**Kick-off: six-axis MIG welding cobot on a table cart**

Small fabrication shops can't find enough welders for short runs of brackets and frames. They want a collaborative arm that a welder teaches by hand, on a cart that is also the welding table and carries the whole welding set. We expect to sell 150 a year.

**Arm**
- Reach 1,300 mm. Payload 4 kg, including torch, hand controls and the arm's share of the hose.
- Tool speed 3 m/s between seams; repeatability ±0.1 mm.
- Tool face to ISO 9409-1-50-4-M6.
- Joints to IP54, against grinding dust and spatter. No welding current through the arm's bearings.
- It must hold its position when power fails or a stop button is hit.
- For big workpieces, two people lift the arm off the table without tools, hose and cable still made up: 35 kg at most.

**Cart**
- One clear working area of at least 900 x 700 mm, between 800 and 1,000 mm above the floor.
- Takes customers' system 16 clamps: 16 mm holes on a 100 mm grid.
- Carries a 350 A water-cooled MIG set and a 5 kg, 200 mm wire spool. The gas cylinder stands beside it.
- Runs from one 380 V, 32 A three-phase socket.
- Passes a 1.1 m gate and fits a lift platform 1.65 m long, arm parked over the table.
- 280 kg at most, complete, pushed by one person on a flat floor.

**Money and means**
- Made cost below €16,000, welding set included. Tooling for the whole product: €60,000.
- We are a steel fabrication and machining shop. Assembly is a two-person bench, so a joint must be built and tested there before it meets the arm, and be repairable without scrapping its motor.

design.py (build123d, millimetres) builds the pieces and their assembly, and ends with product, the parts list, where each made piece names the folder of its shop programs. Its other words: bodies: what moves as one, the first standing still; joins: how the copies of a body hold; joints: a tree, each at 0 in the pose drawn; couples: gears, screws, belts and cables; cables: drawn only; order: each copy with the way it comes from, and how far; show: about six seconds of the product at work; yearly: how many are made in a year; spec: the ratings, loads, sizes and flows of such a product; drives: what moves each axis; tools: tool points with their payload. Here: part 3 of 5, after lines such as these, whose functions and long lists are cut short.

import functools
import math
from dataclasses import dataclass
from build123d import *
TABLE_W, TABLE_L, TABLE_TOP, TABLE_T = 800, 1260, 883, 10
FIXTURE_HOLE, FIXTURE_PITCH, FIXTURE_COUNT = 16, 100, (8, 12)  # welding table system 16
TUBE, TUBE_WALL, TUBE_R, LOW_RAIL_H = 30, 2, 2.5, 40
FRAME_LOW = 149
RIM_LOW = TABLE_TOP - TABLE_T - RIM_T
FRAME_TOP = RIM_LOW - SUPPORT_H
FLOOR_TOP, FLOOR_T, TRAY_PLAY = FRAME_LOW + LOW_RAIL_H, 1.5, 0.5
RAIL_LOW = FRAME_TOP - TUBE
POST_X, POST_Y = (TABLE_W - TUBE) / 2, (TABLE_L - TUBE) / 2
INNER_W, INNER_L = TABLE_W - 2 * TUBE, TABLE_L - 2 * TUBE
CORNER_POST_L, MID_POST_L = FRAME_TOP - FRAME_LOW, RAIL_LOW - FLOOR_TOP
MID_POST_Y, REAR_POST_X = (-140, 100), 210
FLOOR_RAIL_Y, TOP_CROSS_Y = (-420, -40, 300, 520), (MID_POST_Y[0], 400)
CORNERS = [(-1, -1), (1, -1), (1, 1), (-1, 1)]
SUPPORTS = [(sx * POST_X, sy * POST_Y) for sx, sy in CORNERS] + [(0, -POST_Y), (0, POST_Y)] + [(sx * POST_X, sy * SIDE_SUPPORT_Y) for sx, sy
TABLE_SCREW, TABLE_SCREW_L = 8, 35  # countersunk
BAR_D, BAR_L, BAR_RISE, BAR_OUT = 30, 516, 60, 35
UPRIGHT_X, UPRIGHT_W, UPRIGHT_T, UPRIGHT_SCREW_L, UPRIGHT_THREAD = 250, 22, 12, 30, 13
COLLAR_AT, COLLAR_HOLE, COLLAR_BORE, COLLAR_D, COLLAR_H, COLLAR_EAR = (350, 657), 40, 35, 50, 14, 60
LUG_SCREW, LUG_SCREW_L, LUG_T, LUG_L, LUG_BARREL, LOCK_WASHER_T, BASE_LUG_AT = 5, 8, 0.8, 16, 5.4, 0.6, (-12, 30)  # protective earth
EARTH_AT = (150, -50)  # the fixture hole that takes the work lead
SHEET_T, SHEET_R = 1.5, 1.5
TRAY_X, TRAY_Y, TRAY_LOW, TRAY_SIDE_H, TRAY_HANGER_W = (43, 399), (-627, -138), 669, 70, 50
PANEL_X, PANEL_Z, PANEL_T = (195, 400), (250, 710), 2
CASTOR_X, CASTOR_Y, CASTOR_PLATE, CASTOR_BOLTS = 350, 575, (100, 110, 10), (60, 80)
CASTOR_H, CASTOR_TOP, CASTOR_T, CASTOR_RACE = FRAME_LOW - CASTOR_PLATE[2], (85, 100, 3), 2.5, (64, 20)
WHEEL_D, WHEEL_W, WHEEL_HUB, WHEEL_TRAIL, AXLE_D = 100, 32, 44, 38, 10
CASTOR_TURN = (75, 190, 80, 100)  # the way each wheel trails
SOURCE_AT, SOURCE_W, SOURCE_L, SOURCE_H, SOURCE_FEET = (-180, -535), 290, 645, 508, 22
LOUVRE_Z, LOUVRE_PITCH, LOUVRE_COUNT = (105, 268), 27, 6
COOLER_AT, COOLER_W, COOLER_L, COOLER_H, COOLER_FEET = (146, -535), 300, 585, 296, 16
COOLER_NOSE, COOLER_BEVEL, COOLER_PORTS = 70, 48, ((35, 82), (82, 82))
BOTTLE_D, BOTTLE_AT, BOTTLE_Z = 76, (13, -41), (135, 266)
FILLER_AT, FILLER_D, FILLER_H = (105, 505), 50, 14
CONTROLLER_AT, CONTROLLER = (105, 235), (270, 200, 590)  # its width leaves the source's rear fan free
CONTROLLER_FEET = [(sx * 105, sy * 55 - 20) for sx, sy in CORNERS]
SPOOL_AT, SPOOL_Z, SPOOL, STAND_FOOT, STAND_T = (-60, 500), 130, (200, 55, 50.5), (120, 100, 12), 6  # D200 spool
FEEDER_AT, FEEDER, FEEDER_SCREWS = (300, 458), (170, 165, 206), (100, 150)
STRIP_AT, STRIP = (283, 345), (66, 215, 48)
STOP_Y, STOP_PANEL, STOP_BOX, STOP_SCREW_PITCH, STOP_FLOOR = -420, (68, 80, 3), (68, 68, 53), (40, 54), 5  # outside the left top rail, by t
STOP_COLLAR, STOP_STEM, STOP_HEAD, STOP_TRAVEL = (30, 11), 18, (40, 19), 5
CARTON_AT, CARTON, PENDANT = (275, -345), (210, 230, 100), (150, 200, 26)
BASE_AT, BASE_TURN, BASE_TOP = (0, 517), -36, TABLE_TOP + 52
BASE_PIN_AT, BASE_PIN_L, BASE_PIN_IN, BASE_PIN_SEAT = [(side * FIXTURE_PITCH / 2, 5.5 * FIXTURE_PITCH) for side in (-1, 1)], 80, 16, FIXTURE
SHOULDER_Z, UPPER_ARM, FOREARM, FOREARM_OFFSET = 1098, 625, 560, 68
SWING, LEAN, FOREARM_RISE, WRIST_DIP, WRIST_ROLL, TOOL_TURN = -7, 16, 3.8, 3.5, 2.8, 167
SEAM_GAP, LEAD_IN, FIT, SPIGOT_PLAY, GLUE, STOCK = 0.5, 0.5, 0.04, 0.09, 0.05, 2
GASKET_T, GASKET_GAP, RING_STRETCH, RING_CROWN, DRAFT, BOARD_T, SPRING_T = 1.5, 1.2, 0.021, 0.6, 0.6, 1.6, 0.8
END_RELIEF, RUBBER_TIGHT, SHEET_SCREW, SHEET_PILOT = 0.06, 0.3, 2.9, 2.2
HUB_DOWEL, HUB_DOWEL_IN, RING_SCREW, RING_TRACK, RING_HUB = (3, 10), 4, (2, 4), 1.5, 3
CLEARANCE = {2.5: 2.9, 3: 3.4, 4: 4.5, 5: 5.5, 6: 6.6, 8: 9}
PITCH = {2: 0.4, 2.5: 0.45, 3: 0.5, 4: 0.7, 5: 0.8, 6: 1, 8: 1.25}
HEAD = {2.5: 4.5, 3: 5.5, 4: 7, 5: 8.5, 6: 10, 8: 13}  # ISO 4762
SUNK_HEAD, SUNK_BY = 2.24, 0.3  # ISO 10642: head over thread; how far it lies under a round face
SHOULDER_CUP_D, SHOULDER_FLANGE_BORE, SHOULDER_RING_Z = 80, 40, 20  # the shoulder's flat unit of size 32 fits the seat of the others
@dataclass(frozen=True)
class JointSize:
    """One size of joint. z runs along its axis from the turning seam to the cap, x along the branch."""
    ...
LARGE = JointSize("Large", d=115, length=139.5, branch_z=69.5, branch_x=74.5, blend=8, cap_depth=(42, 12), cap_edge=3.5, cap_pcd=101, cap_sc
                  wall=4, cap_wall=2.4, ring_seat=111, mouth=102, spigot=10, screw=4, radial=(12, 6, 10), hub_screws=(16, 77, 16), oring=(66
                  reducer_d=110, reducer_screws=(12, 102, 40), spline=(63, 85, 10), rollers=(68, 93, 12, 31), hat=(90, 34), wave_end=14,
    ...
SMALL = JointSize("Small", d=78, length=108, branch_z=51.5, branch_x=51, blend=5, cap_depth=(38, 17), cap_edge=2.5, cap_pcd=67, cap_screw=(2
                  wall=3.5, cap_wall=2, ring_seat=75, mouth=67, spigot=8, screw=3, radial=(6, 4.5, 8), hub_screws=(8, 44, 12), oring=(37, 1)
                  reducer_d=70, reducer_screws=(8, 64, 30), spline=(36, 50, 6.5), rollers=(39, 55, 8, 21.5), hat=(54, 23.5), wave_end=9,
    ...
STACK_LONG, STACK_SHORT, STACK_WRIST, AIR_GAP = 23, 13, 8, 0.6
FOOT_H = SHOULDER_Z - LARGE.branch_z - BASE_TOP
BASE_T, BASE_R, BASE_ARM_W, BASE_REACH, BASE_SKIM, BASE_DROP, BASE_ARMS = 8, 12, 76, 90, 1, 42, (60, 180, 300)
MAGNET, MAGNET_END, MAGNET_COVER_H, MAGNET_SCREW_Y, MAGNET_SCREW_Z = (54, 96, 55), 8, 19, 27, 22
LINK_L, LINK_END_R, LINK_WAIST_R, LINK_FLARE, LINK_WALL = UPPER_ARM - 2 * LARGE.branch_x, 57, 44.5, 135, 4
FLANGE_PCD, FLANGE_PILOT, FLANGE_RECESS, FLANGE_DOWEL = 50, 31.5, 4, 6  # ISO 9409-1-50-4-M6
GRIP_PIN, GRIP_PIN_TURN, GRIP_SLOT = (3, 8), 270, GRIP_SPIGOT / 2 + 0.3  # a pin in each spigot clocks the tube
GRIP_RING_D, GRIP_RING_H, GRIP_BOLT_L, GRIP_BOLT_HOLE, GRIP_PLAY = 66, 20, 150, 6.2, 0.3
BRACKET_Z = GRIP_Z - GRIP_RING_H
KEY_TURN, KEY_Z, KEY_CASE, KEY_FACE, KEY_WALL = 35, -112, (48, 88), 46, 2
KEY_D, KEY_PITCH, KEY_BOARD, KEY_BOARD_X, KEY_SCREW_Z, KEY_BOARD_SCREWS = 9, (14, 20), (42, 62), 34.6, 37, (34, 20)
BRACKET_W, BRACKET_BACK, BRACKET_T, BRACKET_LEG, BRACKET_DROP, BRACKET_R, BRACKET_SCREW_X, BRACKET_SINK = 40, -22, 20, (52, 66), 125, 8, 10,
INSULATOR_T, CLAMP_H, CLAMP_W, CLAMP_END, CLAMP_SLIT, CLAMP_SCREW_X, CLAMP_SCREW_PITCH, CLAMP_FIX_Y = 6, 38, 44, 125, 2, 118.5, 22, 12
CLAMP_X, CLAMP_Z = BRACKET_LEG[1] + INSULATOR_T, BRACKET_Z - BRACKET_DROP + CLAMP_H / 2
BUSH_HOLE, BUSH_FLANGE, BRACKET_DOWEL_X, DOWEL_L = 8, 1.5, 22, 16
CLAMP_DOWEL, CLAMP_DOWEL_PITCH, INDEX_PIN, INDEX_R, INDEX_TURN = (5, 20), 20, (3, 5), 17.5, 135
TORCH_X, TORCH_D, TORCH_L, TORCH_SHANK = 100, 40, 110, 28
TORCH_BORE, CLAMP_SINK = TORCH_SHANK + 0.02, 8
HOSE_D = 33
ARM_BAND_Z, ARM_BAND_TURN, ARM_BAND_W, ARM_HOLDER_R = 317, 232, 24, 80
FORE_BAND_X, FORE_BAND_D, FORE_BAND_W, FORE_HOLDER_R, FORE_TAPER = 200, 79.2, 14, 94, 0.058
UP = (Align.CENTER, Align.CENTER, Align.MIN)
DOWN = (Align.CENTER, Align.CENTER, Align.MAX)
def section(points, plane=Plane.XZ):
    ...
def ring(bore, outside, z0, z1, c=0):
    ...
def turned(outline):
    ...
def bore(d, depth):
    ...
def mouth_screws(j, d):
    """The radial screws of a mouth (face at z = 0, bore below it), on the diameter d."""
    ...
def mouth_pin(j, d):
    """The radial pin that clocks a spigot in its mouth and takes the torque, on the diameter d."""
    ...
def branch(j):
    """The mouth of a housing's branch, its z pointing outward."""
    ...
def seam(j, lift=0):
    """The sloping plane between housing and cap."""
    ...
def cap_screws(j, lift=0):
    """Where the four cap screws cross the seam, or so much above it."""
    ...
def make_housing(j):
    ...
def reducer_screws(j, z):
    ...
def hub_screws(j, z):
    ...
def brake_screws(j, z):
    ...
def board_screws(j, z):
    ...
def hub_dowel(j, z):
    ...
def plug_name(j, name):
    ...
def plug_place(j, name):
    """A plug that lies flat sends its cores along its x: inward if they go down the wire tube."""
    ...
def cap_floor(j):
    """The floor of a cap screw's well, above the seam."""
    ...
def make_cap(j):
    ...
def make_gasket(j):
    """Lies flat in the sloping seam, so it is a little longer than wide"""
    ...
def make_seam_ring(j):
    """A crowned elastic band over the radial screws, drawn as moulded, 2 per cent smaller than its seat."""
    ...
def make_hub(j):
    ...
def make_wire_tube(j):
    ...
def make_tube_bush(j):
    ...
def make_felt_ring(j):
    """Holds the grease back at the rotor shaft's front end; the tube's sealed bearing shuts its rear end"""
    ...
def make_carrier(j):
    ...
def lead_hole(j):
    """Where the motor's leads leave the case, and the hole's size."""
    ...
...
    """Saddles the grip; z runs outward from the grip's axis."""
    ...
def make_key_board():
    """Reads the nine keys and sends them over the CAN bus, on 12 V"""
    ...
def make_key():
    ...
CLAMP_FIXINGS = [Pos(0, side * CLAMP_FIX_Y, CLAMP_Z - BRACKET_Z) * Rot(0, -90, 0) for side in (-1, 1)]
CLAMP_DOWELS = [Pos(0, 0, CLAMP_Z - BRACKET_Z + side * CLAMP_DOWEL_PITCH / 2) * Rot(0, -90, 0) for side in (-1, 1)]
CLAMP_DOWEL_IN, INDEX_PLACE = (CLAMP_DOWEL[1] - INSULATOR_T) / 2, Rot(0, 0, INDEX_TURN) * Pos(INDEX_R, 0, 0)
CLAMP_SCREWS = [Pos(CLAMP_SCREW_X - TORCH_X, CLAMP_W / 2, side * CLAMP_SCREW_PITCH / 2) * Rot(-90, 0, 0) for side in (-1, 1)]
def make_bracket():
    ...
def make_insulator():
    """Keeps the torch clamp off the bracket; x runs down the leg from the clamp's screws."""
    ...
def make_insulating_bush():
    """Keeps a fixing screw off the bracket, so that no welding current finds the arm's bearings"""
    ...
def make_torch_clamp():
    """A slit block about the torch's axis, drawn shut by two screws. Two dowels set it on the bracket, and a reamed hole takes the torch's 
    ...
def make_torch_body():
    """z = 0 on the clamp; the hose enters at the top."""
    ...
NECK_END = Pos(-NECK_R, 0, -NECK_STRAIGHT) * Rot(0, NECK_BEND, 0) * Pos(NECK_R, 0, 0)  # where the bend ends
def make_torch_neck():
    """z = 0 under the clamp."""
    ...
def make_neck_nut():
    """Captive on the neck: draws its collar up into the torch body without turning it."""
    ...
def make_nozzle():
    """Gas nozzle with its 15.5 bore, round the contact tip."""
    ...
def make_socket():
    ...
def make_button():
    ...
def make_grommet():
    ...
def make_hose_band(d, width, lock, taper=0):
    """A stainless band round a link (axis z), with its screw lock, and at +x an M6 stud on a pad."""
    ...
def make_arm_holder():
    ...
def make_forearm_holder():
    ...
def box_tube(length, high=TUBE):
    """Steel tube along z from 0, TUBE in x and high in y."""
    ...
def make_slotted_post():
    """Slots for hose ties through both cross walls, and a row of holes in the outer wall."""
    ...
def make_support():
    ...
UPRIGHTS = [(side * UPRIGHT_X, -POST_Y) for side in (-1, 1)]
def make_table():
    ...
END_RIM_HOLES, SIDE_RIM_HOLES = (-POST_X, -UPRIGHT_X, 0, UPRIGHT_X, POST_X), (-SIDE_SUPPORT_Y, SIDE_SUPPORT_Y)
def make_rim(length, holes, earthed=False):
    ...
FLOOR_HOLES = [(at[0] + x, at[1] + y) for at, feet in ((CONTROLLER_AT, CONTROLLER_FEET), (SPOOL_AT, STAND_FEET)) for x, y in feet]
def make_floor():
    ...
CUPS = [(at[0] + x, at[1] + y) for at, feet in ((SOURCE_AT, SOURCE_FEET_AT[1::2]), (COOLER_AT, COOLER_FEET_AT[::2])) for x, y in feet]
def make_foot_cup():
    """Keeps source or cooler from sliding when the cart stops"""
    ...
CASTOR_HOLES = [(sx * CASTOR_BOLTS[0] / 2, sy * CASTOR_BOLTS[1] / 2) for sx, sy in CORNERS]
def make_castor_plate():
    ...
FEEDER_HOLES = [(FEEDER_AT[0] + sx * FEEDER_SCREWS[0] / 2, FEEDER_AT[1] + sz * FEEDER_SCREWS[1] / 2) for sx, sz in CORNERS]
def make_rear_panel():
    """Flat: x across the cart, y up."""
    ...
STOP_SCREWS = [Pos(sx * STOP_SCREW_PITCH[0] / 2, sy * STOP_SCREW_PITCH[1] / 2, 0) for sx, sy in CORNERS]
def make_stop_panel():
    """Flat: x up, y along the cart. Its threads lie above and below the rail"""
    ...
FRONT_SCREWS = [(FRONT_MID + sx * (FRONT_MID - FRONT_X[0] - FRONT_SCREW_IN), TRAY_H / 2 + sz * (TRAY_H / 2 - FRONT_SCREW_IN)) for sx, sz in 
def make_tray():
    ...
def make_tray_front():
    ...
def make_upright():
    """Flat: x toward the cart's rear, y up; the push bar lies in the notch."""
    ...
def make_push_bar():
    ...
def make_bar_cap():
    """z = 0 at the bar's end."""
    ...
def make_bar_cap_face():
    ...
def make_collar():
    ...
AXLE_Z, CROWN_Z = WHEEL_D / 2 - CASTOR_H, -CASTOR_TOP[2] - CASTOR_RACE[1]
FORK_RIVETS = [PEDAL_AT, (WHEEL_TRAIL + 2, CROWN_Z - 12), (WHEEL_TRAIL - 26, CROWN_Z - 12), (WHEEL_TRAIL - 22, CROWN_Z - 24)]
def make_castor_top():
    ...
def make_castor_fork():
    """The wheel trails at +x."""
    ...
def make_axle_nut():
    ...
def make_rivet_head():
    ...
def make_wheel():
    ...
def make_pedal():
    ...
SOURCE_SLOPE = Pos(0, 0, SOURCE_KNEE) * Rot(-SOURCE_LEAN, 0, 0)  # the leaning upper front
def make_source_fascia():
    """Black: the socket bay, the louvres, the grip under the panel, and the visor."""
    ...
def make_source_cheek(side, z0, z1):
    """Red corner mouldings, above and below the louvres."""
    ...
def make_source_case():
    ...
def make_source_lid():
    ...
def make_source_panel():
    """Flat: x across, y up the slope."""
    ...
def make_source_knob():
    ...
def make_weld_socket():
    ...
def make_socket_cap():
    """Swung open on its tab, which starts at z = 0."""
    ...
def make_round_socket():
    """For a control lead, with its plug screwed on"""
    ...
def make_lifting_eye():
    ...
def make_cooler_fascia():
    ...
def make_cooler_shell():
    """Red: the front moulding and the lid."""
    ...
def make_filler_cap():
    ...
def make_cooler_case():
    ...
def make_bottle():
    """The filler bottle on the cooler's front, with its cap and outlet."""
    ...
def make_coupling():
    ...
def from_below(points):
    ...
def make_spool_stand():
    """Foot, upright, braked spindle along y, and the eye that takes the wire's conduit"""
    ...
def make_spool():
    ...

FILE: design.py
def make_controller():
    wide, deep, high = CONTROLLER
    with BuildPart() as cabinet:
        Box(wide, deep, high, align=UP)
        chamfer(cabinet.edges().filter_by(Axis.Z), 3)
        with Locations(Pos(wide / 2, 0, 0) * Rot(0, 90, 0)):
            with Locations((-380, 10, 0)):
                Box(90, 95, 8, mode=Mode.SUBTRACT)  # status panel
                Box(70, 60, 8)
                with GridLocations(80, 82, 2, 2):
                    Cylinder(2.5, 8)
            with Locations((-515, 45, 0)):
                Box(110, 100, 4)  # the switch's plate
            with Locations((-500, 55, 0)):
                Box(44, 56, 16)  # mains switch
                Cylinder(13, 36)
            with Locations((-190, 5, 0)):
                Box(190, 110, 4)  # hatch
                with GridLocations(174, 94, 2, 2):
                    Cylinder(3, 8)
                with Locations((-50, 30, 0)):
                    Cylinder(6, 10)  # its lock
        with Locations([(-wide / 2, 0, z + 12 * k) for z in (40, high - 130) for k in range(8)]):
            Box(4, deep - 60, 6, mode=Mode.SUBTRACT)  # air in below and out above
        with Locations(from_below(CONTROLLER_FEET)):
            bore(6, 12)
    return cabinet.part


def make_feeder():
    """y = 0 on the rear panel, z = 0 at its middle."""
    wide, deep, high = FEEDER
    with BuildPart() as feeder:
        Box(wide, deep, high, align=(Align.CENTER, Align.MIN, Align.CENTER))
        chamfer(feeder.edges().filter_by(Axis.X).group_by(Axis.Y)[-1], 8)
        with Locations((wide / 2, deep / 2 - 12, -18)):
            Box(4, deep - 44, high - 70, mode=Mode.SUBTRACT)
        with Locations(Pos(wide / 2, deep / 2 - 12, high / 2 - 27) * Rot(0, 90, 0)):
            Box(40, 84, 4, mode=Mode.SUBTRACT)  # panel, with its display and keys
            with Locations((-8, 0, -2)):
                Box(14, 64, 2, mode=Mode.SUBTRACT)
            with Locations([(10, y, -2) for y in (-24, 0, 24)]):
                Box(12, 14, 3, align=UP)
        with Locations([Pos(x - FEEDER_AT[0], 0, z - FEEDER_AT[1]) * Rot(90, 0, 0) for x, z in FEEDER_HOLES]):
            bore(6, 12)
    return feeder.part


def make_feeder_door():
    with BuildPart() as door:
        Box(2, FEEDER[1] - 45, FEEDER[2] - 71)
        with Locations((2, 0, -10)):
            Box(4, 30, 8)
    return door.part


def make_feeder_inlet():
    """Takes the wire's conduit from below, in line with the rolls and the torch connector"""
    return turned([(1, 0), (10, 0), (10, 8), (7, 8), (7, 20, 1), (1, 20)])


def make_torch_connector():
    """Euro central connector, with the hose's nut on it"""
    return turned([(1, 0), (23, 0), (23, 24, 2), (HOSE_D / 2 + 2, 24), (HOSE_D / 2 + 2, 36), (1, 36)])


def make_gas_inlet():
    return turned([(0, 0), (24, 0), (24, 14), (10, 30, 0, -18), (0, 30)])


def make_socket_strip():
    with BuildPart() as strip:
        Box(*STRIP, align=UP)
        chamfer(strip.edges().group_by(Axis.Z)[-1], 6)
        with Locations([(0, y, STRIP[2]) for y in (-60, 0, 60)]):
            bore(38, 10)
    return strip.part


STOP_TOP = STOP_BOX[2] + STOP_COLLAR[1]


def make_stop_block():
    """The box with the contacts, z = 0 on its panel"""
    with BuildPart() as block:
        with BuildSketch():
            RectangleRounded(*STOP_BOX[:2], 5)
        extrude(amount=STOP_BOX[2])
        fillet(block.edges().group_by(Axis.Z)[-1], 2)
        Cylinder(STOP_COLLAR[0] / 2, STOP_TOP, align=UP)
        with Locations((0, 0, STOP_TOP)):
            bore(STOP_STEM + 0.3, 5)
        with Locations((0, 0, STOP_TOP - 4)):
            bore(STOP_STEM + 4.3, 3 + STOP_TRAVEL)
        with Locations([Pos(0, 0, STOP_BOX[2]) * p for p in STOP_SCREWS]):
            bore(CLEARANCE[4], STOP_BOX[2])
            bore(HEAD[4] + 1, STOP_BOX[2] - STOP_FLOOR)
    return block.part


def make_stop_button():
    stem, (head, high), under = STOP_STEM / 2, STOP_HEAD, STOP_TOP + STOP_TRAVEL + 3
    return turned([(0, STOP_TOP - 7), (stem + 2, STOP_TOP - 7), (stem + 2, STOP_TOP - 4), (stem, STOP_TOP - 4), (stem, under), (head / 2, under), (head / 2, under + high - 8),
                   (head / 2 - 8, under + high, 0, -8), (0, under + high)])


def make_earth_bolt():
    """Spreads in a reamed fixture hole from below and takes the work lead; drawn spread, z = 0 under the table"""
    return turned([(0, -30), (14, -30, 2), (14, 0), ((FIXTURE_HOLE + FIT) / 2, 0), ((FIXTURE_HOLE + FIT) / 2, TABLE_T - 2, LEAD_IN), (0, TABLE_T - 2)])


def make_earth_lug():
    """Ring terminal, its barrel at +x"""
    with BuildPart() as lug:
        Cylinder(LUG_SCREW, LUG_T, align=UP)
        Box(LUG_L, 3, LUG_T, align=(Align.MIN, Align.CENTER, Align.MIN))
        with Locations(Pos(LUG_L, 0, LUG_BARREL / 2 + 0.1) * Rot(0, 90, 0)):
            Cylinder(LUG_BARREL / 2, LUG_L - LUG_SCREW - 2, align=DOWN)
        Hole(CLEARANCE[LUG_SCREW] / 2)
    return lug.part


def make_lock_washer():
    return turned(ring(LUG_SCREW + 0.3, 2 * LUG_SCREW, LUG_T, LUG_T + LOCK_WASHER_T))


def make_cord_grip(cord):
    """Where a cord leaves a case"""
    return turned(ring(cord, cord + 10, 0, 14, 1))


def make_mains_plug():
    """IEC 60309, 32 A, five poles; z = 0 where the cord enters"""
    return turned([(0, 0), (14, 0), (33, 45), (33, 115), (31.7, 115), (31.7, 160), (28, 160), (28, 118), (0, 118)])


def make_carton():
    with BuildPart() as carton:
        Box(*CARTON, align=UP)
    return carton.part


def make_pendant():
    with BuildPart() as pendant:
        with BuildSketch():
            RectangleRounded(*PENDANT[:2], 18)
        extrude(amount=PENDANT[2])
        chamfer(pendant.edges().group_by(Axis.Z)[0] + pendant.edges().group_by(Axis.Z)[-1], 5)
        with Locations((0, -14, PENDANT[2])):
            Box(PENDANT[0] - 36, PENDANT[1] - 68, 2, mode=Mode.SUBTRACT)  # screen
    return pendant.part


def make_pendant_stop():
    """At the pendant's far corner"""
    return turned([(0, 0), (10, 0), (10, 6), (15, 6), (15, 14, 3), (0, 14)])


def make_enabling_switch():
    """Lies under the fingers that hold the pendant"""
    with BuildPart() as switch:
        with BuildSketch():
            SlotOverall(60, 12, rotation=90)
        extrude(amount=5)
    return switch.part


# ================================================================ screws: the head bears on z = 0, the shank points down
def hex_socket(across, z, depth):
    with BuildSketch(Plane.XY.offset(z)) as key:
        RegularPolygon(across / 2, 6, major_radius=False)
    extrude(key.sketch, -depth, mode=Mode.SUBTRACT)


KEY = {2.5: 2, 3: 2.5, 4: 3, 5: 4, 6: 5, 8: 6}


@functools.cache
def make_cap_screw(m, length):
    with BuildPart() as screw:
        revolve(section([(0, -length), (m / 2, -length, 0.12 * m), (m / 2, 0), (HEAD[m] / 2, 0), (HEAD[m] / 2, m, 0.08 * m), (0, m)]), Axis.Z)
        hex_socket(KEY[m], m, 0.55 * m)
    return screw.part


@functools.cache
def make_sunk_screw(m, length):
    """z = 0 at the top of the head."""
    r = SUNK_HEAD * m / 2
    with BuildPart() as screw:
        revolve(section([(0, -length), (m / 2, -length, 0.1 * m), (m / 2, m / 2 - r), (r, 0), (0, 0)]), Axis.Z)
        hex_socket({3: 2, 4: 2.5, 8: 5}[m], 0, 0.44 * m)
    return screw.part


def make_hex_bolt(length):
    with BuildPart() as bolt:
        Cylinder(4, length, align=DOWN)
        with BuildSketch():
            RegularPolygon(6.5, 6, major_radius=False)
        extrude(amount=5.3)
    return bolt.part


def make_tapping_screw(d, length):
    return turned([(0, -length), (d / 2, -length, 0.25 * d), (d / 2, 0), (0.93 * d, 0), (0.93 * d, 0.75 * d, 0.25 * d), (0, 0.75 * d)])


def make_dowel(d, length):
    return turned([(0, 0), (d / 2, 0, 0.1 * d), (d / 2, length, 0.1 * d), (0, length)])


def make_set_screw(m, length):
    """z = 0 at its top."""
    with BuildPart() as screw:
        revolve(section([(0, -length), (m / 2, -length, 0.12 * m), (m / 2, 0), (0, 0)]), Axis.Z)
        hex_socket(0.45 * m, 0, 0.78 * m)
    return screw.part


# ================================================================ where everything stands
@dataclass(frozen=True)
class Axle:
    """One joint of the arm: where its housing and its output stand, and the links that carry them."""

    name: str
    size: JointSize
    stack: float
    housing: Location
    output: Location
    link: str
    other: str

    cup = property(lambda a: a.name == "J2")
    fixed_gear = property(lambda a: "circular spline" if a.cup else "flexspline")
    output_gear = property(lambda a: "flexspline" if a.cup else "circular spline")


BASE = Pos(*BASE_AT, BASE_TOP) * Rot(0, 0, BASE_TURN)
FOOT = BASE * Pos(0, 0, FOOT_H)
AT1 = FOOT * Rot(0, 0, SWING - BASE_TURN)
AT2 = AT1 * branch(LARGE) * Rot(0, 0, 180 + LEAN)
LINK = AT2 * branch(LARGE)
AT3 = LINK * LINK_ENDS[1] * branch(LARGE).inverse()
FORE = AT3 * Rot(0, 0, -90 - LEAN - FOREARM_RISE)
AT4 = FORE * FOREARM_TIP * branch(SMALL).inverse()
AT5 = AT4 * Rot(0, 0, 180 - FOREARM_RISE - WRIST_DIP) * branch(SMALL).inverse()
AT6 = AT5 * Rot(0, 0, WRIST_ROLL - 90) * branch(SMALL).inverse()
TOOL = AT6 * Rot(0, 0, TOOL_TURN)
AXLES = [Axle("J1", LARGE, STACK_SHORT, AT1, FOOT, "shoulder", "cart"), Axle("J2", LARGE, STACK_LONG, AT2, AT1 * branch(LARGE), "upper arm", "shoulder"),
         Axle("J3", LARGE, STACK_SHORT, AT3, FORE, "upper arm", "forearm"), Axle("J4", SMALL, STACK_WRIST, AT4, AT5 * branch(SMALL), "forearm", "wrist 1"),
         Axle("J5", SMALL, STACK_WRIST, AT5, AT6 * branch(SMALL), "wrist 1", "wrist 2"), Axle("J6", SMALL, STACK_WRIST, AT6, TOOL, "wrist 2", "tool")]
# every mouth, with the link that it belongs to
MOUTHS = {LARGE: [(FOOT, "cart"), (AT1 * branch(LARGE), "shoulder"), (LINK, "upper arm"), (LINK * LINK_ENDS[1], "upper arm"), (FORE, "forearm")],
          SMALL: [(FORE * FOREARM_TIP, "forearm"), (AT5 * branch(SMALL), "wrist 1"), (AT6 * branch(SMALL), "wrist 2"), (TOOL, "tool")]}
MOTORS = {STACK_LONG: "Shoulder", STACK_SHORT: "Large", STACK_WRIST: "Small"}
BRAKE_PARTS = ("brake body", "brake hub", "brake disc")
MOTOR_PARTS, REDUCER_PARTS = ("stator", "end winding", "rotor"), ("flexspline", "circular spline", "wave generator", "output bearing inner ring", "output bearing outer ring")


def pin_place(j):
    """The inner end of a spigot's pin."""
    return mouth_pin(j, j.ring_seat - 2 * (SUNK_BY + j.radial[2]))


def plugs(j):
    return ("bus plug", "motor plug", "outlet plug")[: 2 + (j is LARGE)]


def contents(a):
    """All that a joint holds: part -> (what carries it, its places in the whole assembly)."""
    j, here, z = a.size, [Location()], lambda *heights: [Pos(0, 0, h) for h in heights]
    bearings, tube_bearing = z(j.front_bearing, j.case_wall[0]), z(j.shaft_end - j.tube_bearing[2])
    held = dict.fromkeys(("housing", "cap", "motor case", "bearing carrier", a.fixed_gear, "output bearing outer ring", "stator", "brake body", "encoder reader"), here) | {
        "cap gasket": [seam(j, GASKET_GAP - GASKET_T).location], "cap screw": cap_screws(j, cap_floor(j)), "reducer screw": reducer_screws(j, j.rollers[2]),
        "end winding": [Pos(0, 0, j.stack_end), Pos(0, 0, j.stack_end - a.stack) * Rot(180, 0, 0)], "rotor bearing outer ring": bearings, "wave spring": z(j.case_wall[0] + j.bearing[2]), "lip seal": z(j.seal_z), "lead bush": [lead_hole(j)[0]],
        "brake screw": brake_screws(j, j.brake_end - j.small_screw - 0.2), "spacer": board_screws(j, j.brake_end + 2), "drive board": z(j.board_z), "board screw": board_screws(j, j.board_top)}
    held |= {part: [plug_place(j, name) for name, *_ in j.ports if plug_name(j, name).endswith(part)] for part in plugs(j)}
    spinning = dict.fromkeys(("rotor shaft", "rotor", "wave generator", "seal sleeve", "brake hub", "brake disc", "motor encoder ring"), here) | {
        "rotor bearing inner ring": bearings, "tube bearing outer ring": tube_bearing, "motor ring screw": [ring_screw(j, "motor")]}
    driven = dict.fromkeys((a.output_gear, "output bearing inner ring", "output hub", "wiper", "wire tube", "felt ring"), here) | {
        "O-ring": z(j.hub_floor / 2), "hub screw": hub_screws(j, -j.spigot), "hub dowel": [hub_dowel(j, HUB_DOWEL_IN)], "hub pin": [pin_place(j)], "tube bearing inner ring": tube_bearing,
        "tube bush": [Pos(0, 0, -j.spigot) * Rot(180, 0, 0), Pos(0, 0, j.tube_span[1] + 0.5)]}
    set_last = {"output encoder ring": here, "output ring screw": [ring_screw(j, "output")]}  # its screw faces the housing's low side
    return {part: (body, [frame * p for p in places]) for parts, body, frame in ((held, a.link, a.housing), (spinning, a.name + " rotor", a.housing), (driven, a.other, a.output), (set_last, a.other, a.housing))
            for part, places in parts.items()}


CONTENTS = {a.name: contents(a) for a in AXLES}


def piece_name(a, part):
    return f"{MOTORS[a.stack] if part in MOTOR_PARTS + REDUCER_PARTS + BRAKE_PARTS else a.size.name} {part}"


def fitted(name, shape):
    """The copies of one joint piece, from the base outward."""
    part = name.split(" ", 1)[1]
    return [p * shape for a in AXLES if piece_name(a, part) == name for p in CONTENTS[a.name][part][1]]

def of(a, *parts):
    """The names of those copies in one joint."""
    names = []
    for part in parts:
        count, before = len(CONTENTS[a.name][part][1]), sum(piece_name(b, part) == piece_name(a, part) for b in AXLES[: AXLES.index(a)])
        names += copies(piece_name(a, part), count, before * count)
    return names


def copies(name, count=1, skip=0):
    return [f"{name}-{skip + k + 1}" for k in range(count)]


def radial_screws(j, mouth):
    return [mouth * p for p in mouth_screws(j, j.ring_seat - 2 * SUNK_BY)]


ALONG_X, ALONG_Y, FACING = Rot(0, 90, 0) * Rot(0, 0, 90), Rot(-90, 0, 0), Rot(90, 0, 0)
SIDES = (-1, 1)
CROSS_RAILS = [(y, RAIL_LOW + TUBE / 2) for y in (-POST_Y, POST_Y, *TOP_CROSS_Y)] + [(y, FLOOR_TOP - FLOOR_T - TUBE / 2) for y in FLOOR_RAIL_Y]
CASTORS = [Pos(sx * CASTOR_X, sy * CASTOR_Y, CASTOR_H) for sx, sy in CORNERS]
FORKS = [p * Rot(0, 0, turn) for p, turn in zip(CASTORS, CASTOR_TURN)]
WHEELS = [p * Pos(WHEEL_TRAIL, 0, AXLE_Z) * FACING for p in FORKS]
TRAY = Pos(0, 0, TRAY_LOW)
BAR = Pos(0, -POST_Y - BAR_OUT, TABLE_TOP + BAR_RISE)
BAR_ENDS = [BAR * Rot(0, 90 * side, 0) * Pos(0, 0, BAR_L / 2) for side in SIDES]
SOURCE, COOLER = Pos(*SOURCE_AT, FLOOR_TOP), Pos(*COOLER_AT, FLOOR_TOP)
SOURCE_PANEL = SOURCE * SOURCE_SLOPE * Pos(0, -2, 88) * FACING
WELD_SOCKETS = [SOURCE * Pos(x, -2, 66) * FACING for x in (-82, 62)]
COUPLINGS = [COOLER * Pos(x, 0, z) * FACING for x, z in COOLER_PORTS]
FEEDER_PLACE = Pos(FEEDER_AT[0], TABLE_L / 2 + PANEL_T, FEEDER_AT[1])
FEEDER_LID = {name: Pos(*xy, FEEDER_AT[1] + FEEDER[2] / 2) for name, xy in (("torch", COLLAR_AT), ("gas", (355, 737)), ("return", (281, 690)), ("flow", (255, 690)), ("welding", (248, 745)), ("control", (298, 740)))}
FEEDER_INLET = FEEDER_LID["torch"] * Pos(0, 0, -FEEDER[2]) * Rot(180, 0, 0)
STOP = Pos(-TABLE_W / 2 - STOP_PANEL[2], STOP_Y, RAIL_LOW + TUBE / 2) * Rot(0, -90, 0)
STOP_CORD = STOP * Pos(0, STOP_BOX[1] / 2, 14) * ALONG_Y
CABINET, STAND = Pos(*CONTROLLER_AT, FLOOR_TOP), Pos(*SPOOL_AT, FLOOR_TOP)
SPINDLE = STAND * Pos(0, 0, SPOOL_Z) * FACING
CABINET_GRIPS = ({name: CABINET * Pos(x, CONTROLLER[1] / 2, z) * ALONG_Y for name, x, z in (("arm", -95, 371), ("mains", 75, 141))}
                 | {name: CABINET * Pos(-CONTROLLER[0] / 2, y, z) * Rot(0, -90, 0) for name, y, z in (("source", -65, 261), ("stop", -35, 331))}
                 | {"earth": CABINET * Pos(-105, -35, CONTROLLER[2]), "pendant": CABINET * Pos(-105, -CONTROLLER[1] / 2, 551) * FACING})
SOURCE_CORD, COOLER_CORD = SOURCE * Pos(-105, SOURCE_L, 110) * ALONG_Y, COOLER * Pos(54, COOLER_L, 250) * ALONG_Y
SOURCE_SOCKETS = {"feeder": SOURCE * Pos(105, SOURCE_L, 191) * ALONG_Y, "controller": SOURCE * Pos(105, SOURCE_L, 261) * ALONG_Y, "cooler": SOURCE * Pos(SOURCE_W / 2 - 2, SOURCE_L - 25, 141) * Rot(0, 90, 0)}
COOLER_SIGNAL = COOLER * Pos(-86, COOLER_L, 141) * ALONG_Y
MAINS_PLUG = Pos(-285, 420, FLOOR_TOP + 33) * ALONG_Y
CARTON_PLACE = Pos(*CARTON_AT, TRAY_LOW + SHEET_T)
PENDANT_PLACE = CARTON_PLACE * Pos(25, 0, CARTON[2])
PENDANT_EDGE = PENDANT_PLACE * Pos(-PENDANT[0] / 2, 0, PENDANT[2] / 2) * Rot(0, -90, 0)
LUGS = [Pos(-POST_X, 0, RIM_LOW) * Rot(180, 0, 0), BASE * Pos(*BASE_LUG_AT)]
MAGNETS = [BASE * p for p in MAGNET_PLACES]
BRACKET, CLAMP, KEYPAD = TOOL * Pos(0, 0, BRACKET_Z), TOOL * Pos(TORCH_X, 0, CLAMP_Z), TOOL * KEY_PLACE
TORCH, NECK = CLAMP * Pos(0, 0, CLAMP_H / 2), CLAMP * Pos(0, 0, -CLAMP_H / 2)
ARM_BAND = LINK * Pos(0, 0, ARM_BAND_Z) * Rot(0, 0, ARM_BAND_TURN)
FORE_BAND = FORE * Pos(FORE_BAND_X, 0, -FOREARM_OFFSET) * Rot(0, 90, 0) * Rot(0, 0, -90)
ARM_HOLDER, FORE_HOLDER = ARM_BAND * Pos(ARM_HOLDER_R, 0, 0), FORE_BAND * Pos(FORE_HOLDER_R, 0, 0)

if __name__ == "__main__":
    L, S = LARGE, SMALL

    def at(places, shape):
        return [p * shape for p in places]

    assembly = Compound(children=[
        *at([Pos(sx * POST_X, sy * POST_Y, FRAME_LOW) for sx, sy in CORNERS], box_tube(CORNER_POST_L)),  # Corner post
        *at([Pos(-INNER_W / 2, s * POST_Y, FRAME_LOW + LOW_RAIL_H / 2) * ALONG_X for s in SIDES], box_tube(INNER_W, LOW_RAIL_H)),  # Bottom end rail
        *at([Pos(s * POST_X, -INNER_L / 2, FRAME_LOW + LOW_RAIL_H / 2) * ALONG_Y for s in SIDES], box_tube(INNER_L, LOW_RAIL_H)),  # Bottom side rail
        *at([Pos(s * POST_X, -INNER_L / 2, RAIL_LOW + TUBE / 2) * ALONG_Y for s in SIDES], box_tube(INNER_L)),  # Top side rail
        *at([Pos(-INNER_W / 2, y, z) * ALONG_X for y, z in CROSS_RAILS], box_tube(INNER_W)),  # Cross rail
        *at([Pos(s * POST_X, y, FLOOR_TOP) * Rot(0, 0, 90 - 90 * s) for s in SIDES for y in MID_POST_Y], make_slotted_post()),  # Slotted post
        Pos(REAR_POST_X, POST_Y, FLOOR_TOP) * box_tube(MID_POST_L),  # Rear post-1
        *at([Pos(x, y, FRAME_TOP) for x, y in SUPPORTS], make_support()),  # Table support
        Pos(0, 0, FLOOR_TOP - FLOOR_T) * make_floor(),  # Floor-1
        *at([Pos(x, y, FLOOR_TOP) for x, y in CUPS], make_foot_cup()),  # Foot cup
        *at(CASTORS, make_castor_plate()),  # Castor plate
        Pos(0, TABLE_L / 2 + PANEL_T, 0) * FACING * make_rear_panel(),  # Rear panel-1
        TRAY * make_tray(),  # Tray-1
        TRAY * Pos(0, TRAY_Y[0], 0) * FACING * make_tray_front(),  # Tray front-1
        *at([TRAY * Pos(x, TRAY_Y[0] - SHEET_T, z) * FACING for x, z in FRONT_SCREWS], make_tapping_screw(SHEET_SCREW, 6.5)),  # Tray screw
        Pos(0, 0, TABLE_TOP) * make_table(),  # Table plate-1
        *at([Pos(0, s * POST_Y, RIM_LOW) for s in SIDES], make_rim(TABLE_W, END_RIM_HOLES)),  # End rim
        *at([Pos(s * POST_X, 0, RIM_LOW) * Rot(0, 0, 90) for s in SIDES], make_rim(INNER_L, SIDE_RIM_HOLES, earthed=True)),  # Side rim
        *at([Pos(x, y, TABLE_TOP - SUNK_BY) for x, y in SUPPORTS], make_sunk_screw(TABLE_SCREW, TABLE_SCREW_L)),  # Table screw
        *at([Pos(x, y, TABLE_TOP) * Rot(0, 0, 90) * FACING for x, y in UPRIGHTS], make_upright()),  # Bar upright
        *at([Pos(x, y, RIM_LOW) * Rot(180, 0, 0) for x, y in UPRIGHTS], make_hex_bolt(UPRIGHT_SCREW_L)),  # Upright bolt
        BAR * Rot(0, 90, 0) * make_push_bar(),  # Push bar-1
        *at(BAR_ENDS, make_bar_cap()),  # Bar plug
        *at(BAR_ENDS, make_bar_cap_face()),  # Bar plug face
        Pos(*COLLAR_AT, TABLE_TOP) * make_collar(),  # Hose collar-1
        *at(CASTORS, make_castor_top()),  # Castor top
        *at(FORKS, make_castor_fork()),  # Castor fork
        *at(WHEELS, make_wheel()),  # Castor wheel
        *at([p * Rot(turn, 0, 0) * Pos(0, 0, WHEEL_HUB / 2 + CASTOR_T) for p in WHEELS for turn in (0, 180)], make_axle_nut()),  # Castor axle nut
        *at(FORKS[:2], make_pedal()),  # Castor pedal
        *at([p * Pos(x, 0, z) * Rot(90 * s, 0, 0) * Pos(0, 0, WHEEL_HUB / 2 + CASTOR_T) for p in FORKS[:2] for x, z in FORK_RIVETS for s in SIDES], make_rivet_head()),  # Castor rivet
        *at([p * Pos(x, y, -CASTOR_TOP[2]) * Rot(180, 0, 0) for p in CASTORS for x, y in CASTOR_HOLES], make_hex_bolt(12)),  # Castor bolt
        SOURCE * make_source_case(),  # Source case-1
        SOURCE * make_source_lid(),  # Source lid-1
        SOURCE * make_source_fascia(),  # Source fascia-1
        SOURCE * make_source_cheek(-1, LOUVRE_Z[1], SOURCE_H),  # Source upper left cheek-1
        SOURCE * make_source_cheek(1, LOUVRE_Z[1], SOURCE_H),  # Source upper right cheek-1
        SOURCE * make_source_cheek(-1, SOURCE_FEET, LOUVRE_Z[0]),  # Source lower left cheek-1
        SOURCE * make_source_cheek(1, SOURCE_FEET, LOUVRE_Z[0]),  # Source lower right cheek-1
        SOURCE_PANEL * make_source_panel(),  # Source panel-1
        *at([SOURCE_PANEL * Pos(x, 14, 2) for x in (-2, 42)], make_source_knob()),  # Source knob
        *at(WELD_SOCKETS, make_weld_socket()),  # Source socket
        WELD_SOCKETS[0] * Pos(-23.6, 12, 0) * make_socket_cap(),  # Source socket cap-1
        *at(SOURCE_SOCKETS.values(), make_round_socket()),  # Source control socket
        SOURCE * Pos(0, 72, SOURCE_H) * make_lifting_eye(),  # Source lifting eye-1
        SOURCE_CORD * make_cord_grip(16),  # Source cord grip-1
        SOURCE * Pos(-105, SOURCE_L, 210) * ALONG_Y * make_coupling(),  # Source gas inlet-1
        COOLER_CORD * make_cord_grip(9),  # Cooler cord grip-1
        COOLER_SIGNAL * make_cord_grip(6),  # Cooler signal grip-1
        COOLER * Pos(*FILLER_AT, COOLER_H) * make_filler_cap(),  # Cooler filler cap-1
        COOLER * make_cooler_case(),  # Cooler case-1
        COOLER * make_cooler_shell(),  # Cooler shell-1
        COOLER * make_cooler_fascia(),  # Cooler fascia-1
        COOLER * Pos(*BOTTLE_AT, 0) * make_bottle(),  # Cooler bottle-1
        COUPLINGS[0] * make_coupling(),  # Cooler return coupling-1
        COUPLINGS[1] * make_coupling(),  # Cooler flow coupling-1
        CABINET * make_controller(),  # Controller-1
        *at(CABINET_GRIPS.values(), make_cord_grip(13)),  # Controller cord grip
        STAND * make_spool_stand(),  # Spool stand-1
        SPINDLE * make_spool(),  # Spool of wire-1
        *at([Pos(0, 0, FLOOR_TOP - FLOOR_T) * p for p in from_below(FLOOR_HOLES)], make_cap_screw(6, 12)),  # Floor screw
        FEEDER_PLACE * make_feeder(),  # Feeder case-1
        FEEDER_PLACE * Pos(FEEDER[0] / 2 - 1, FEEDER[1] / 2 - 12, -18) * make_feeder_door(),  # Feeder door-1
        FEEDER_INLET * make_feeder_inlet(),  # Feeder wire inlet-1
        FEEDER_LID["torch"] * make_torch_connector(),  # Feeder torch connector-1
        FEEDER_LID["gas"] * make_gas_inlet(),  # Feeder gas inlet-1
        *at([FEEDER_LID["return"], FEEDER_LID["flow"]], make_coupling()),  # Feeder water coupling
        FEEDER_LID["welding"] * make_weld_socket(),  # Feeder welding socket-1
        FEEDER_LID["control"] * make_round_socket(),  # Feeder control socket-1
        *at([Pos(x, TABLE_L / 2, z) * FACING for x, z in FEEDER_HOLES], make_cap_screw(6, 12)),  # Feeder screw
        Pos(*STRIP_AT, FLOOR_TOP) * make_socket_strip(),  # Socket strip-1
        STOP * Pos(0, 0, -STOP_PANEL[2]) * make_stop_panel(),  # Stop panel-1
        STOP * make_stop_block(),  # Stop contact block-1
        STOP * make_stop_button(),  # Stop button-1
        STOP_CORD * make_cord_grip(6),  # Stop cord grip-1
        *at([STOP * Pos(0, 0, STOP_FLOOR) * p for p in STOP_SCREWS], make_cap_screw(4, 8)),  # Stop screw
        Pos(*EARTH_AT, TABLE_TOP - TABLE_T) * make_earth_bolt(),  # Work lead bolt-1
        *at(LUGS, make_earth_lug()),  # Earth lug
        *at(LUGS, make_lock_washer()),  # Earth lock washer
        *at([p * Pos(0, 0, LUG_T + LOCK_WASHER_T) for p in LUGS], make_cap_screw(LUG_SCREW, LUG_SCREW_L)),  # Earth screw
        MAINS_PLUG * make_mains_plug(),  # Mains plug-1
        CARTON_PLACE * make_carton(),  # Carton-1
        PENDANT_PLACE * make_pendant(),  # Tablet-1
        PENDANT_PLACE * Pos(-45, 76, PENDANT[2]) * make_pendant_stop(),  # Tablet stop button-1
        PENDANT_EDGE * Pos(0, -25, 0) * make_enabling_switch(),  # Tablet enabling switch-1
        PENDANT_EDGE * Pos(0, 55, 0) * make_cord_grip(6),  # Tablet cord grip-1
        BASE * make_base_plate(),  # Base plate-1
        *at([BASE * p * Pos(0, 0, BASE_PIN_IN - BASE_PIN_L) for p in BASE_PINS], make_dowel(FIXTURE_HOLE, BASE_PIN_L)),  # Base pin
        *at([BASE * p for p in BASE_SCREWS], make_base_screw()),  # Base screw
        *at(MAGNETS, make_magnet_body()),  # Magnet body
        *at(MAGNETS, make_magnet_cover()),  # Magnet cover
        *at([p * Pos(MAGNET[0] / 2, s * (MAGNET[1] - MAGNET_END) / 2, 1) for p in MAGNETS for s in SIDES], make_magnet_end()),  # Magnet end plate
        *at([p * Pos(MAGNET[0] / 2, 0, MAGNET[2]) for p in MAGNETS], make_magnet_knob()),  # Magnet handle
        *at([p * Pos(MAGNET[0] - 10, 0, 0) * s for p in MAGNETS for s in MAGNET_SCREWS], make_cap_screw(6, 50)),  # Magnet screw
        FOOT * make_foot(),  # Foot-1
        *at([FOOT * p * Pos(0, 0, BASE_T) for p in FOOT_BOLTS], make_cap_screw(8, 20)),  # Foot screw
        FOOT * GLAND_PLACE * make_gland(),  # Cable gland-1
        LINK * make_upper_arm(),  # Upper arm-1
        *at([LINK * end * pin_place(L) for end in LINK_ENDS], make_dowel(L.screw, L.radial[2])),  # Upper arm pin
        FORE * make_forearm(),  # Forearm-1
        FORE * FOREARM_TIP * pin_place(S) * make_dowel(S.screw, S.radial[2]),  # Forearm pin-1
        *fitted("Large housing", make_housing(L)),  # Large housing
        *fitted("Large cap", make_cap(L)),  # Large cap
        *fitted("Large cap gasket", make_gasket(L)),  # Large cap gasket
        *fitted("Large cap screw", make_cap_screw(*L.cap_screw)),  # Large cap screw
        *fitted("Large output hub", make_hub(L)),  # Large output hub
        *fitted("Large hub screw", make_cap_screw(L.screw, L.hub_screws[2])),  # Large hub screw
        *fitted("Large hub dowel", make_dowel(*HUB_DOWEL)),  # Large hub dowel
        *fitted("Large hub pin", make_dowel(L.screw, L.radial[2])),  # Large hub pin
        *fitted("Large wiper", make_wiper(L)),  # Large wiper
        *fitted("Large O-ring", make_oring(L)),  # Large O-ring
        *fitted("Large wire tube", make_wire_tube(L)),  # Large wire tube
        *fitted("Large tube bush", make_tube_bush(L)),  # Large tube bush
        *fitted("Large tube bearing inner ring", make_bearing_inner(*L.tube_bearing)),  # Large tube bearing inner ring
        *fitted("Large tube bearing outer ring", make_bearing_outer(*L.tube_bearing)),  # Large tube bearing outer ring
        *fitted("Large felt ring", make_felt_ring(L)),  # Large felt ring
        *fitted("Large circular spline", make_circular_spline(L)),  # Large circular spline
        *fitted("Large flexspline", make_flexspline(L)),  # Large flexspline
        *fitted("Large wave generator", make_wave_generator(L)),  # Large wave generator
        *fitted("Large output bearing inner ring", make_output_inner_ring(L)),  # Large output bearing inner ring
        *fitted("Large output bearing outer ring", make_output_outer_ring(L, L.rollers[3])),  # Large output bearing outer ring
        *fitted("Large reducer screw", make_cap_screw(L.screw, L.reducer_screws[2])),  # Large reducer screw
        *fitted("Large bearing carrier", make_carrier(L)),  # Large bearing carrier
        *fitted("Large lip seal", make_lip_seal(L)),  # Large lip seal
        *fitted("Large seal sleeve", make_seal_sleeve(L)),  # Large seal sleeve
        *fitted("Large motor case", make_motor_case(L)),  # Large motor case
        *fitted("Large lead bush", make_lead_bush(L)),  # Large lead bush
        *fitted("Large rotor shaft", make_rotor_shaft(L)),  # Large rotor shaft
        *fitted("Large rotor bearing inner ring", make_bearing_inner(*L.bearing)),  # Large rotor bearing inner ring
        *fitted("Large rotor bearing outer ring", make_bearing_outer(*L.bearing)),  # Large rotor bearing outer ring
        *fitted("Large wave spring", make_wave_spring(L)),  # Large wave spring
        *fitted("Large stator", make_stator(L, STACK_SHORT)),  # Large stator
        *fitted("Large end winding", make_end_winding(L)),  # Large end winding
        *fitted("Large rotor", make_rotor(L, STACK_SHORT)),  # Large rotor
        *fitted("Large brake body", make_brake_body(L)),  # Large brake body
        *fitted("Large brake disc", make_brake_disc(L)),  # Large brake disc
        *fitted("Large brake hub", make_brake_hub(L)),  # Large brake hub
        *fitted("Large brake screw", make_cap_screw(L.small_screw, L.brake[3])),  # Large brake screw
        *fitted("Large motor encoder ring", make_motor_encoder_ring(L)),  # Large motor encoder ring
        *fitted("Large output encoder ring", make_output_encoder_ring(L)),  # Large output encoder ring
        *fitted("Large motor ring screw", make_set_screw(*RING_SCREW)),  # Large motor ring screw
        *fitted("Large output ring screw", make_set_screw(*RING_SCREW)),  # Large output ring screw
        *fitted("Large encoder reader", make_encoder_reader(L)),  # Large encoder reader
        *fitted("Large spacer", make_spacer(L)),  # Large spacer
        *fitted("Large drive board", make_drive_board(L)),  # Large drive board
        *fitted("Large bus plug", make_plug("Large bus plug")),  # Large bus plug
        *fitted("Large motor plug", make_plug("Large motor plug")),  # Large motor plug
        *fitted("Large outlet plug", make_plug("Large outlet plug")),  # Large outlet plug
        *fitted("Large board screw", make_cap_screw(L.small_screw, L.board[2])),  # Large board screw
        *at([mouth for mouth, _ in MOUTHS[L]], make_seam_ring(L)),  # Large seam ring
        *at([p for mouth, _ in MOUTHS[L] for p in radial_screws(L, mouth)], make_sunk_screw(L.screw, L.radial[2])),  # Large mouth screw
        *fitted("Small housing", make_housing(S)),  # Small housing
        *fitted("Small cap", make_cap(S)),  # Small cap
        *fitted("Small cap gasket", make_gasket(S)),  # Small cap gasket
        *fitted("Small cap screw", make_cap_screw(*S.cap_screw)),  # Small cap screw
        *fitted("Small output hub", make_hub(S)),  # Small output hub
        *fitted("Small hub screw", make_cap_screw(S.screw, S.hub_screws[2])),  # Small hub screw
        *fitted("Small hub dowel", make_dowel(*HUB_DOWEL)),  # Small hub dowel
        *fitted("Small hub pin", make_dowel(S.screw, S.radial[2])),  # Small hub pin
        *fitted("Small wiper", make_wiper(S)),  # Small wiper
        *fitted("Small O-ring", make_oring(S)),  # Small O-ring
        *fitted("Small wire tube", make_wire_tube(S)),  # Small wire tube
        *fitted("Small tube bush", make_tube_bush(S)),  # Small tube bush
        *fitted("Small tube bearing inner ring", make_bearing_inner(*S.tube_bearing)),  # Small tube bearing inner ring
        *fitted("Small tube bearing outer ring", make_bearing_outer(*S.tube_bearing)),  # Small tube bearing outer ring
        *fitted("Small felt ring", make_felt_ring(S)),  # Small felt ring
        *fitted("Small circular spline", make_circular_spline(S)),  # Small circular spline
        *fitted("Small flexspline", make_flexspline(S)),  # Small flexspline
        *fitted("Small wave generator", make_wave_generator(S)),  # Small wave generator
        *fitted("Small output bearing inner ring", make_output_inner_ring(S)),  # Small output bearing inner ring
        *fitted("Small output bearing outer ring", make_output_outer_ring(S, S.rollers[3])),  # Small output bearing outer ring
        *fitted("Small reducer screw", make_cap_screw(S.screw, S.reducer_screws[2])),  # Small reducer screw
        *fitted("Small bearing carrier", make_carrier(S)),  # Small bearing carrier
        *fitted("Small lip seal", make_lip_seal(S)),  # Small lip seal
        *fitted("Small seal sleeve", make_seal_sleeve(S)),  # Small seal sleeve
        *fitted("Small motor case", make_motor_case(S)),  # Small motor case
        *fitted("Small lead bush", make_lead_bush(S)),  # Small lead bush
        *fitted("Small rotor shaft", make_rotor_shaft(S)),  # Small rotor shaft
        *fitted("Small rotor bearing inner ring", make_bearing_inner(*S.bearing)),  # Small rotor bearing inner ring
        *fitted("Small rotor bearing outer ring", make_bearing_outer(*S.bearing)),  # Small rotor bearing outer ring
        *fitted("Small wave spring", make_wave_spring(S)),  # Small wave spring
        *fitted("Small stator", make_stator(S, STACK_WRIST)),  # Small stator
        *fitted("Small end winding", make_end_winding(S)),  # Small end winding
        *fitted("Small rotor", make_rotor(S, STACK_WRIST)),  # Small rotor
        *fitted("Small brake body", make_brake_body(S)),  # Small brake body
        *fitted("Small brake disc", make_brake_disc(S)),  # Small brake disc
        *fitted("Small brake hub", make_brake_hub(S)),  # Small brake hub
        *fitted("Small brake screw", make_cap_screw(S.small_screw, S.brake[3])),  # Small brake screw
        *fitted("Small motor encoder ring", make_motor_encoder_ring(S)),  # Small motor encoder ring
        *fitted("Small output encoder ring", make_output_encoder_ring(S)),  # Small output encoder ring
        *fitted("Small motor ring screw", make_set_screw(*RING_SCREW)),  # Small motor ring screw
        *fitted("Small output ring screw", make_set_screw(*RING_SCREW)),  # Small output ring screw
        *fitted("Small encoder reader", make_encoder_reader(S)),  # Small encoder reader
        *fitted("Small spacer", make_spacer(S)),  # Small spacer
        *fitted("Small drive board", make_drive_board(S)),  # Small drive board
        *fitted("Small bus plug", make_plug("Small bus plug")),  # Small bus plug
        *fitted("Small motor plug", make_plug("Small motor plug")),  # Small motor plug
        *fitted("Small board screw", make_cap_screw(S.small_screw, S.board[2])),  # Small board screw
        *at([mouth for mouth, _ in MOUTHS[S]], make_seam_ring(S)),  # Small seam ring
        *at([p for mouth, _ in MOUTHS[S] for p in radial_screws(S, mouth)], make_sunk_screw(S.screw, S.radial[2])),  # Small mouth screw
        *fitted("Shoulder stator", make_stator(L, STACK_LONG)),  # Shoulder stator
        *fitted("Shoulder end winding", make_end_winding(L)),  # Shoulder end winding
        *fitted("Shoulder rotor", make_rotor(L, STACK_LONG)),  # Shoulder rotor
        *fitted("Shoulder brake body", make_brake_body(L)),  # Shoulder brake body
        *fitted("Shoulder brake disc", make_brake_disc(L)),  # Shoulder brake disc
        *fitted("Shoulder brake hub", make_brake_hub(L)),  # Shoulder brake hub
        *fitted("Shoulder circular spline", make_shoulder_spline()),  # Shoulder circular spline
        *fitted("Shoulder flexspline", make_shoulder_flexspline()),  # Shoulder flexspline
        *fitted("Shoulder wave generator", make_shoulder_wave_generator()),  # Shoulder wave generator
        *fitted("Shoulder output bearing inner ring", make_shoulder_inner_ring()),  # Shoulder output bearing inner ring
        *fitted("Shoulder output bearing outer ring", make_output_outer_ring(L, SHOULDER_RING_Z)),  # Shoulder output bearing outer ring
        TOOL * make_tool_flange(),  # Tool flange-1
        TOOL * DOWEL_PLACE * Pos(0, 0, -DOWEL_L / 2) * make_dowel(FLANGE_DOWEL, DOWEL_L),  # Flange dowel-1
        TOOL * BRACKET_DOWEL * Pos(0, 0, -DOWEL_L / 2) * make_dowel(FLANGE_DOWEL, DOWEL_L),  # Bracket dowel-1
        TOOL * SOCKET_PLACE * make_socket(),  # Tool socket-1
        TOOL * BUTTON_PLACE * make_button(),  # Free-drive button-1
        TOOL * make_grip_top(),  # Grip top-1
        TOOL * make_grip(),  # Grip-1
        TOOL * make_grip_ring(),  # Grip ring-1
        *at([TOOL * p * Pos(0, 0, -GRIP_PIN[1]) for p in GRIP_PINS], make_dowel(*GRIP_PIN)),  # Grip pin
        *at([TOOL * p for p in GRIP_SCREWS], make_tapping_screw(SHEET_SCREW, 6.5)),  # Grip screw
        *at([TOOL * Pos(0, 0, GRIP_BOLT_Z) * p for p in FLANGE_BOLTS], make_cap_screw(6, GRIP_BOLT_L)),  # Grip bolt
        TOOL * LEAD_PLACE * make_grommet(),  # Grip grommet-1
        KEYPAD * make_key_case(),  # Key case-1
        KEYPAD * Pos(0, 0, KEY_BOARD_X) * make_key_board(),  # Key board-1

        *at([KEYPAD * Pos(0, 0, KEY_BOARD_X + BOARD_T) * p for p in KEYS], make_key()),  # Key
        *at([KEYPAD * Pos(0, 0, KEY_BOARD_X) * p * Rot(180, 0, 0) for p in KEY_BOARD_HOLES], make_tapping_screw(2.2, 6.5)),  # Key board screw
        *at([KEYPAD * Pos(0, 0, KEY_FACE - 3) * p for p in KEY_CASE_SCREWS], make_tapping_screw(SHEET_SCREW, 16)),  # Key case screw
        BRACKET * make_bracket(),  # Torch bracket-1
        *at([TOOL * p * Pos(0, 0, BRACKET_T - BRACKET_SINK) for p in BRACKET_SCREWS], make_cap_screw(6, 25)),  # Bracket screw
        TOOL * Pos(BRACKET_LEG[1], 0, CLAMP_Z) * Rot(0, 90, 0) * make_insulator(),  # Torch insulator-1
        CLAMP * make_torch_clamp(),  # Torch clamp-1
        *at([BRACKET * Pos(CLAMP_X + CLAMP_DOWEL_IN, 0, 0) * p for p in CLAMP_DOWELS], make_dowel(*CLAMP_DOWEL)),  # Clamp dowel
        *at([BRACKET * Pos(BRACKET_LEG[0], 0, 0) * p for p in CLAMP_FIXINGS], make_insulating_bush()),  # Insulating bush
        *at([BRACKET * Pos(BRACKET_LEG[0] - BUSH_FLANGE, 0, 0) * p for p in CLAMP_FIXINGS], make_cap_screw(6, 30)),  # Clamp fixing screw
        *at([CLAMP * p * Pos(0, 0, -CLAMP_SINK) for p in CLAMP_SCREWS], make_cap_screw(4, 30)),  # Clamp screw
        TORCH * make_torch_body(),  # Torch body-1
        NECK * make_torch_neck(),  # Torch neck-1
        NECK * make_neck_nut(),  # Torch neck nut-1
        NECK * NECK_END * make_nozzle(),  # Torch nozzle-1
        ARM_BAND * make_hose_band(2 * LINK_WAIST_R, ARM_BAND_W, -141),  # Upper arm band-1
        ARM_HOLDER * make_arm_holder(),  # Upper arm hose holder-1
        FORE_BAND * make_hose_band(FORE_BAND_D, FORE_BAND_W, 165, FORE_TAPER),  # Forearm band-1
        FORE_HOLDER * make_forearm_holder(),  # Forearm hose holder-1
    ])


# ================================================================ the product
WHITE, GREEN, BLACK, RED, BRIGHT = "#f1f1f3 paint", "#92d46a plastic", "#2c2c2e paint", "#d8322c plastic", "bright steel"
STEEL, ALLOY, CAST = "mild steel S235", "aluminium 6061-T6", "aluminium A356"
MOULDING, NYLON, BRASS = {"material": "ABS V0"}, {"material": "PA6"}, {"material": "brass"}


def point(place, x=0, y=0, z=0):
    return [round(v, 3) for v in (place * Pos(x, y, z)).position]


def way(place, x=0, y=0, z=1):
    return [round(v, 6) for v in (place * Pos(x, y, z)).position - place.position]


def made(name, material, finish, **more):
    return {name: {"folder": name.lower().replace(" ", "_"), "material": material, "finish": finish, **more}}


def unit(sold_as, parts, material="steel"):
    """A bought unit: its pieces as name: (finish, grams) or (finish, grams, further words)."""
    return {name: {"bought": sold_as, "material": material, "finish": p[0], "grams": p[1], **(p[2] if p[2:] else {})} for name, p in parts.items()}


def threads(m, places, depth, male=False, pitch=None):
    return {"threads": [{"male": male, "d": m, "pitch": pitch or PITCH[m], "from": point(p), "to": point(p, z=-depth)} for p in places]}
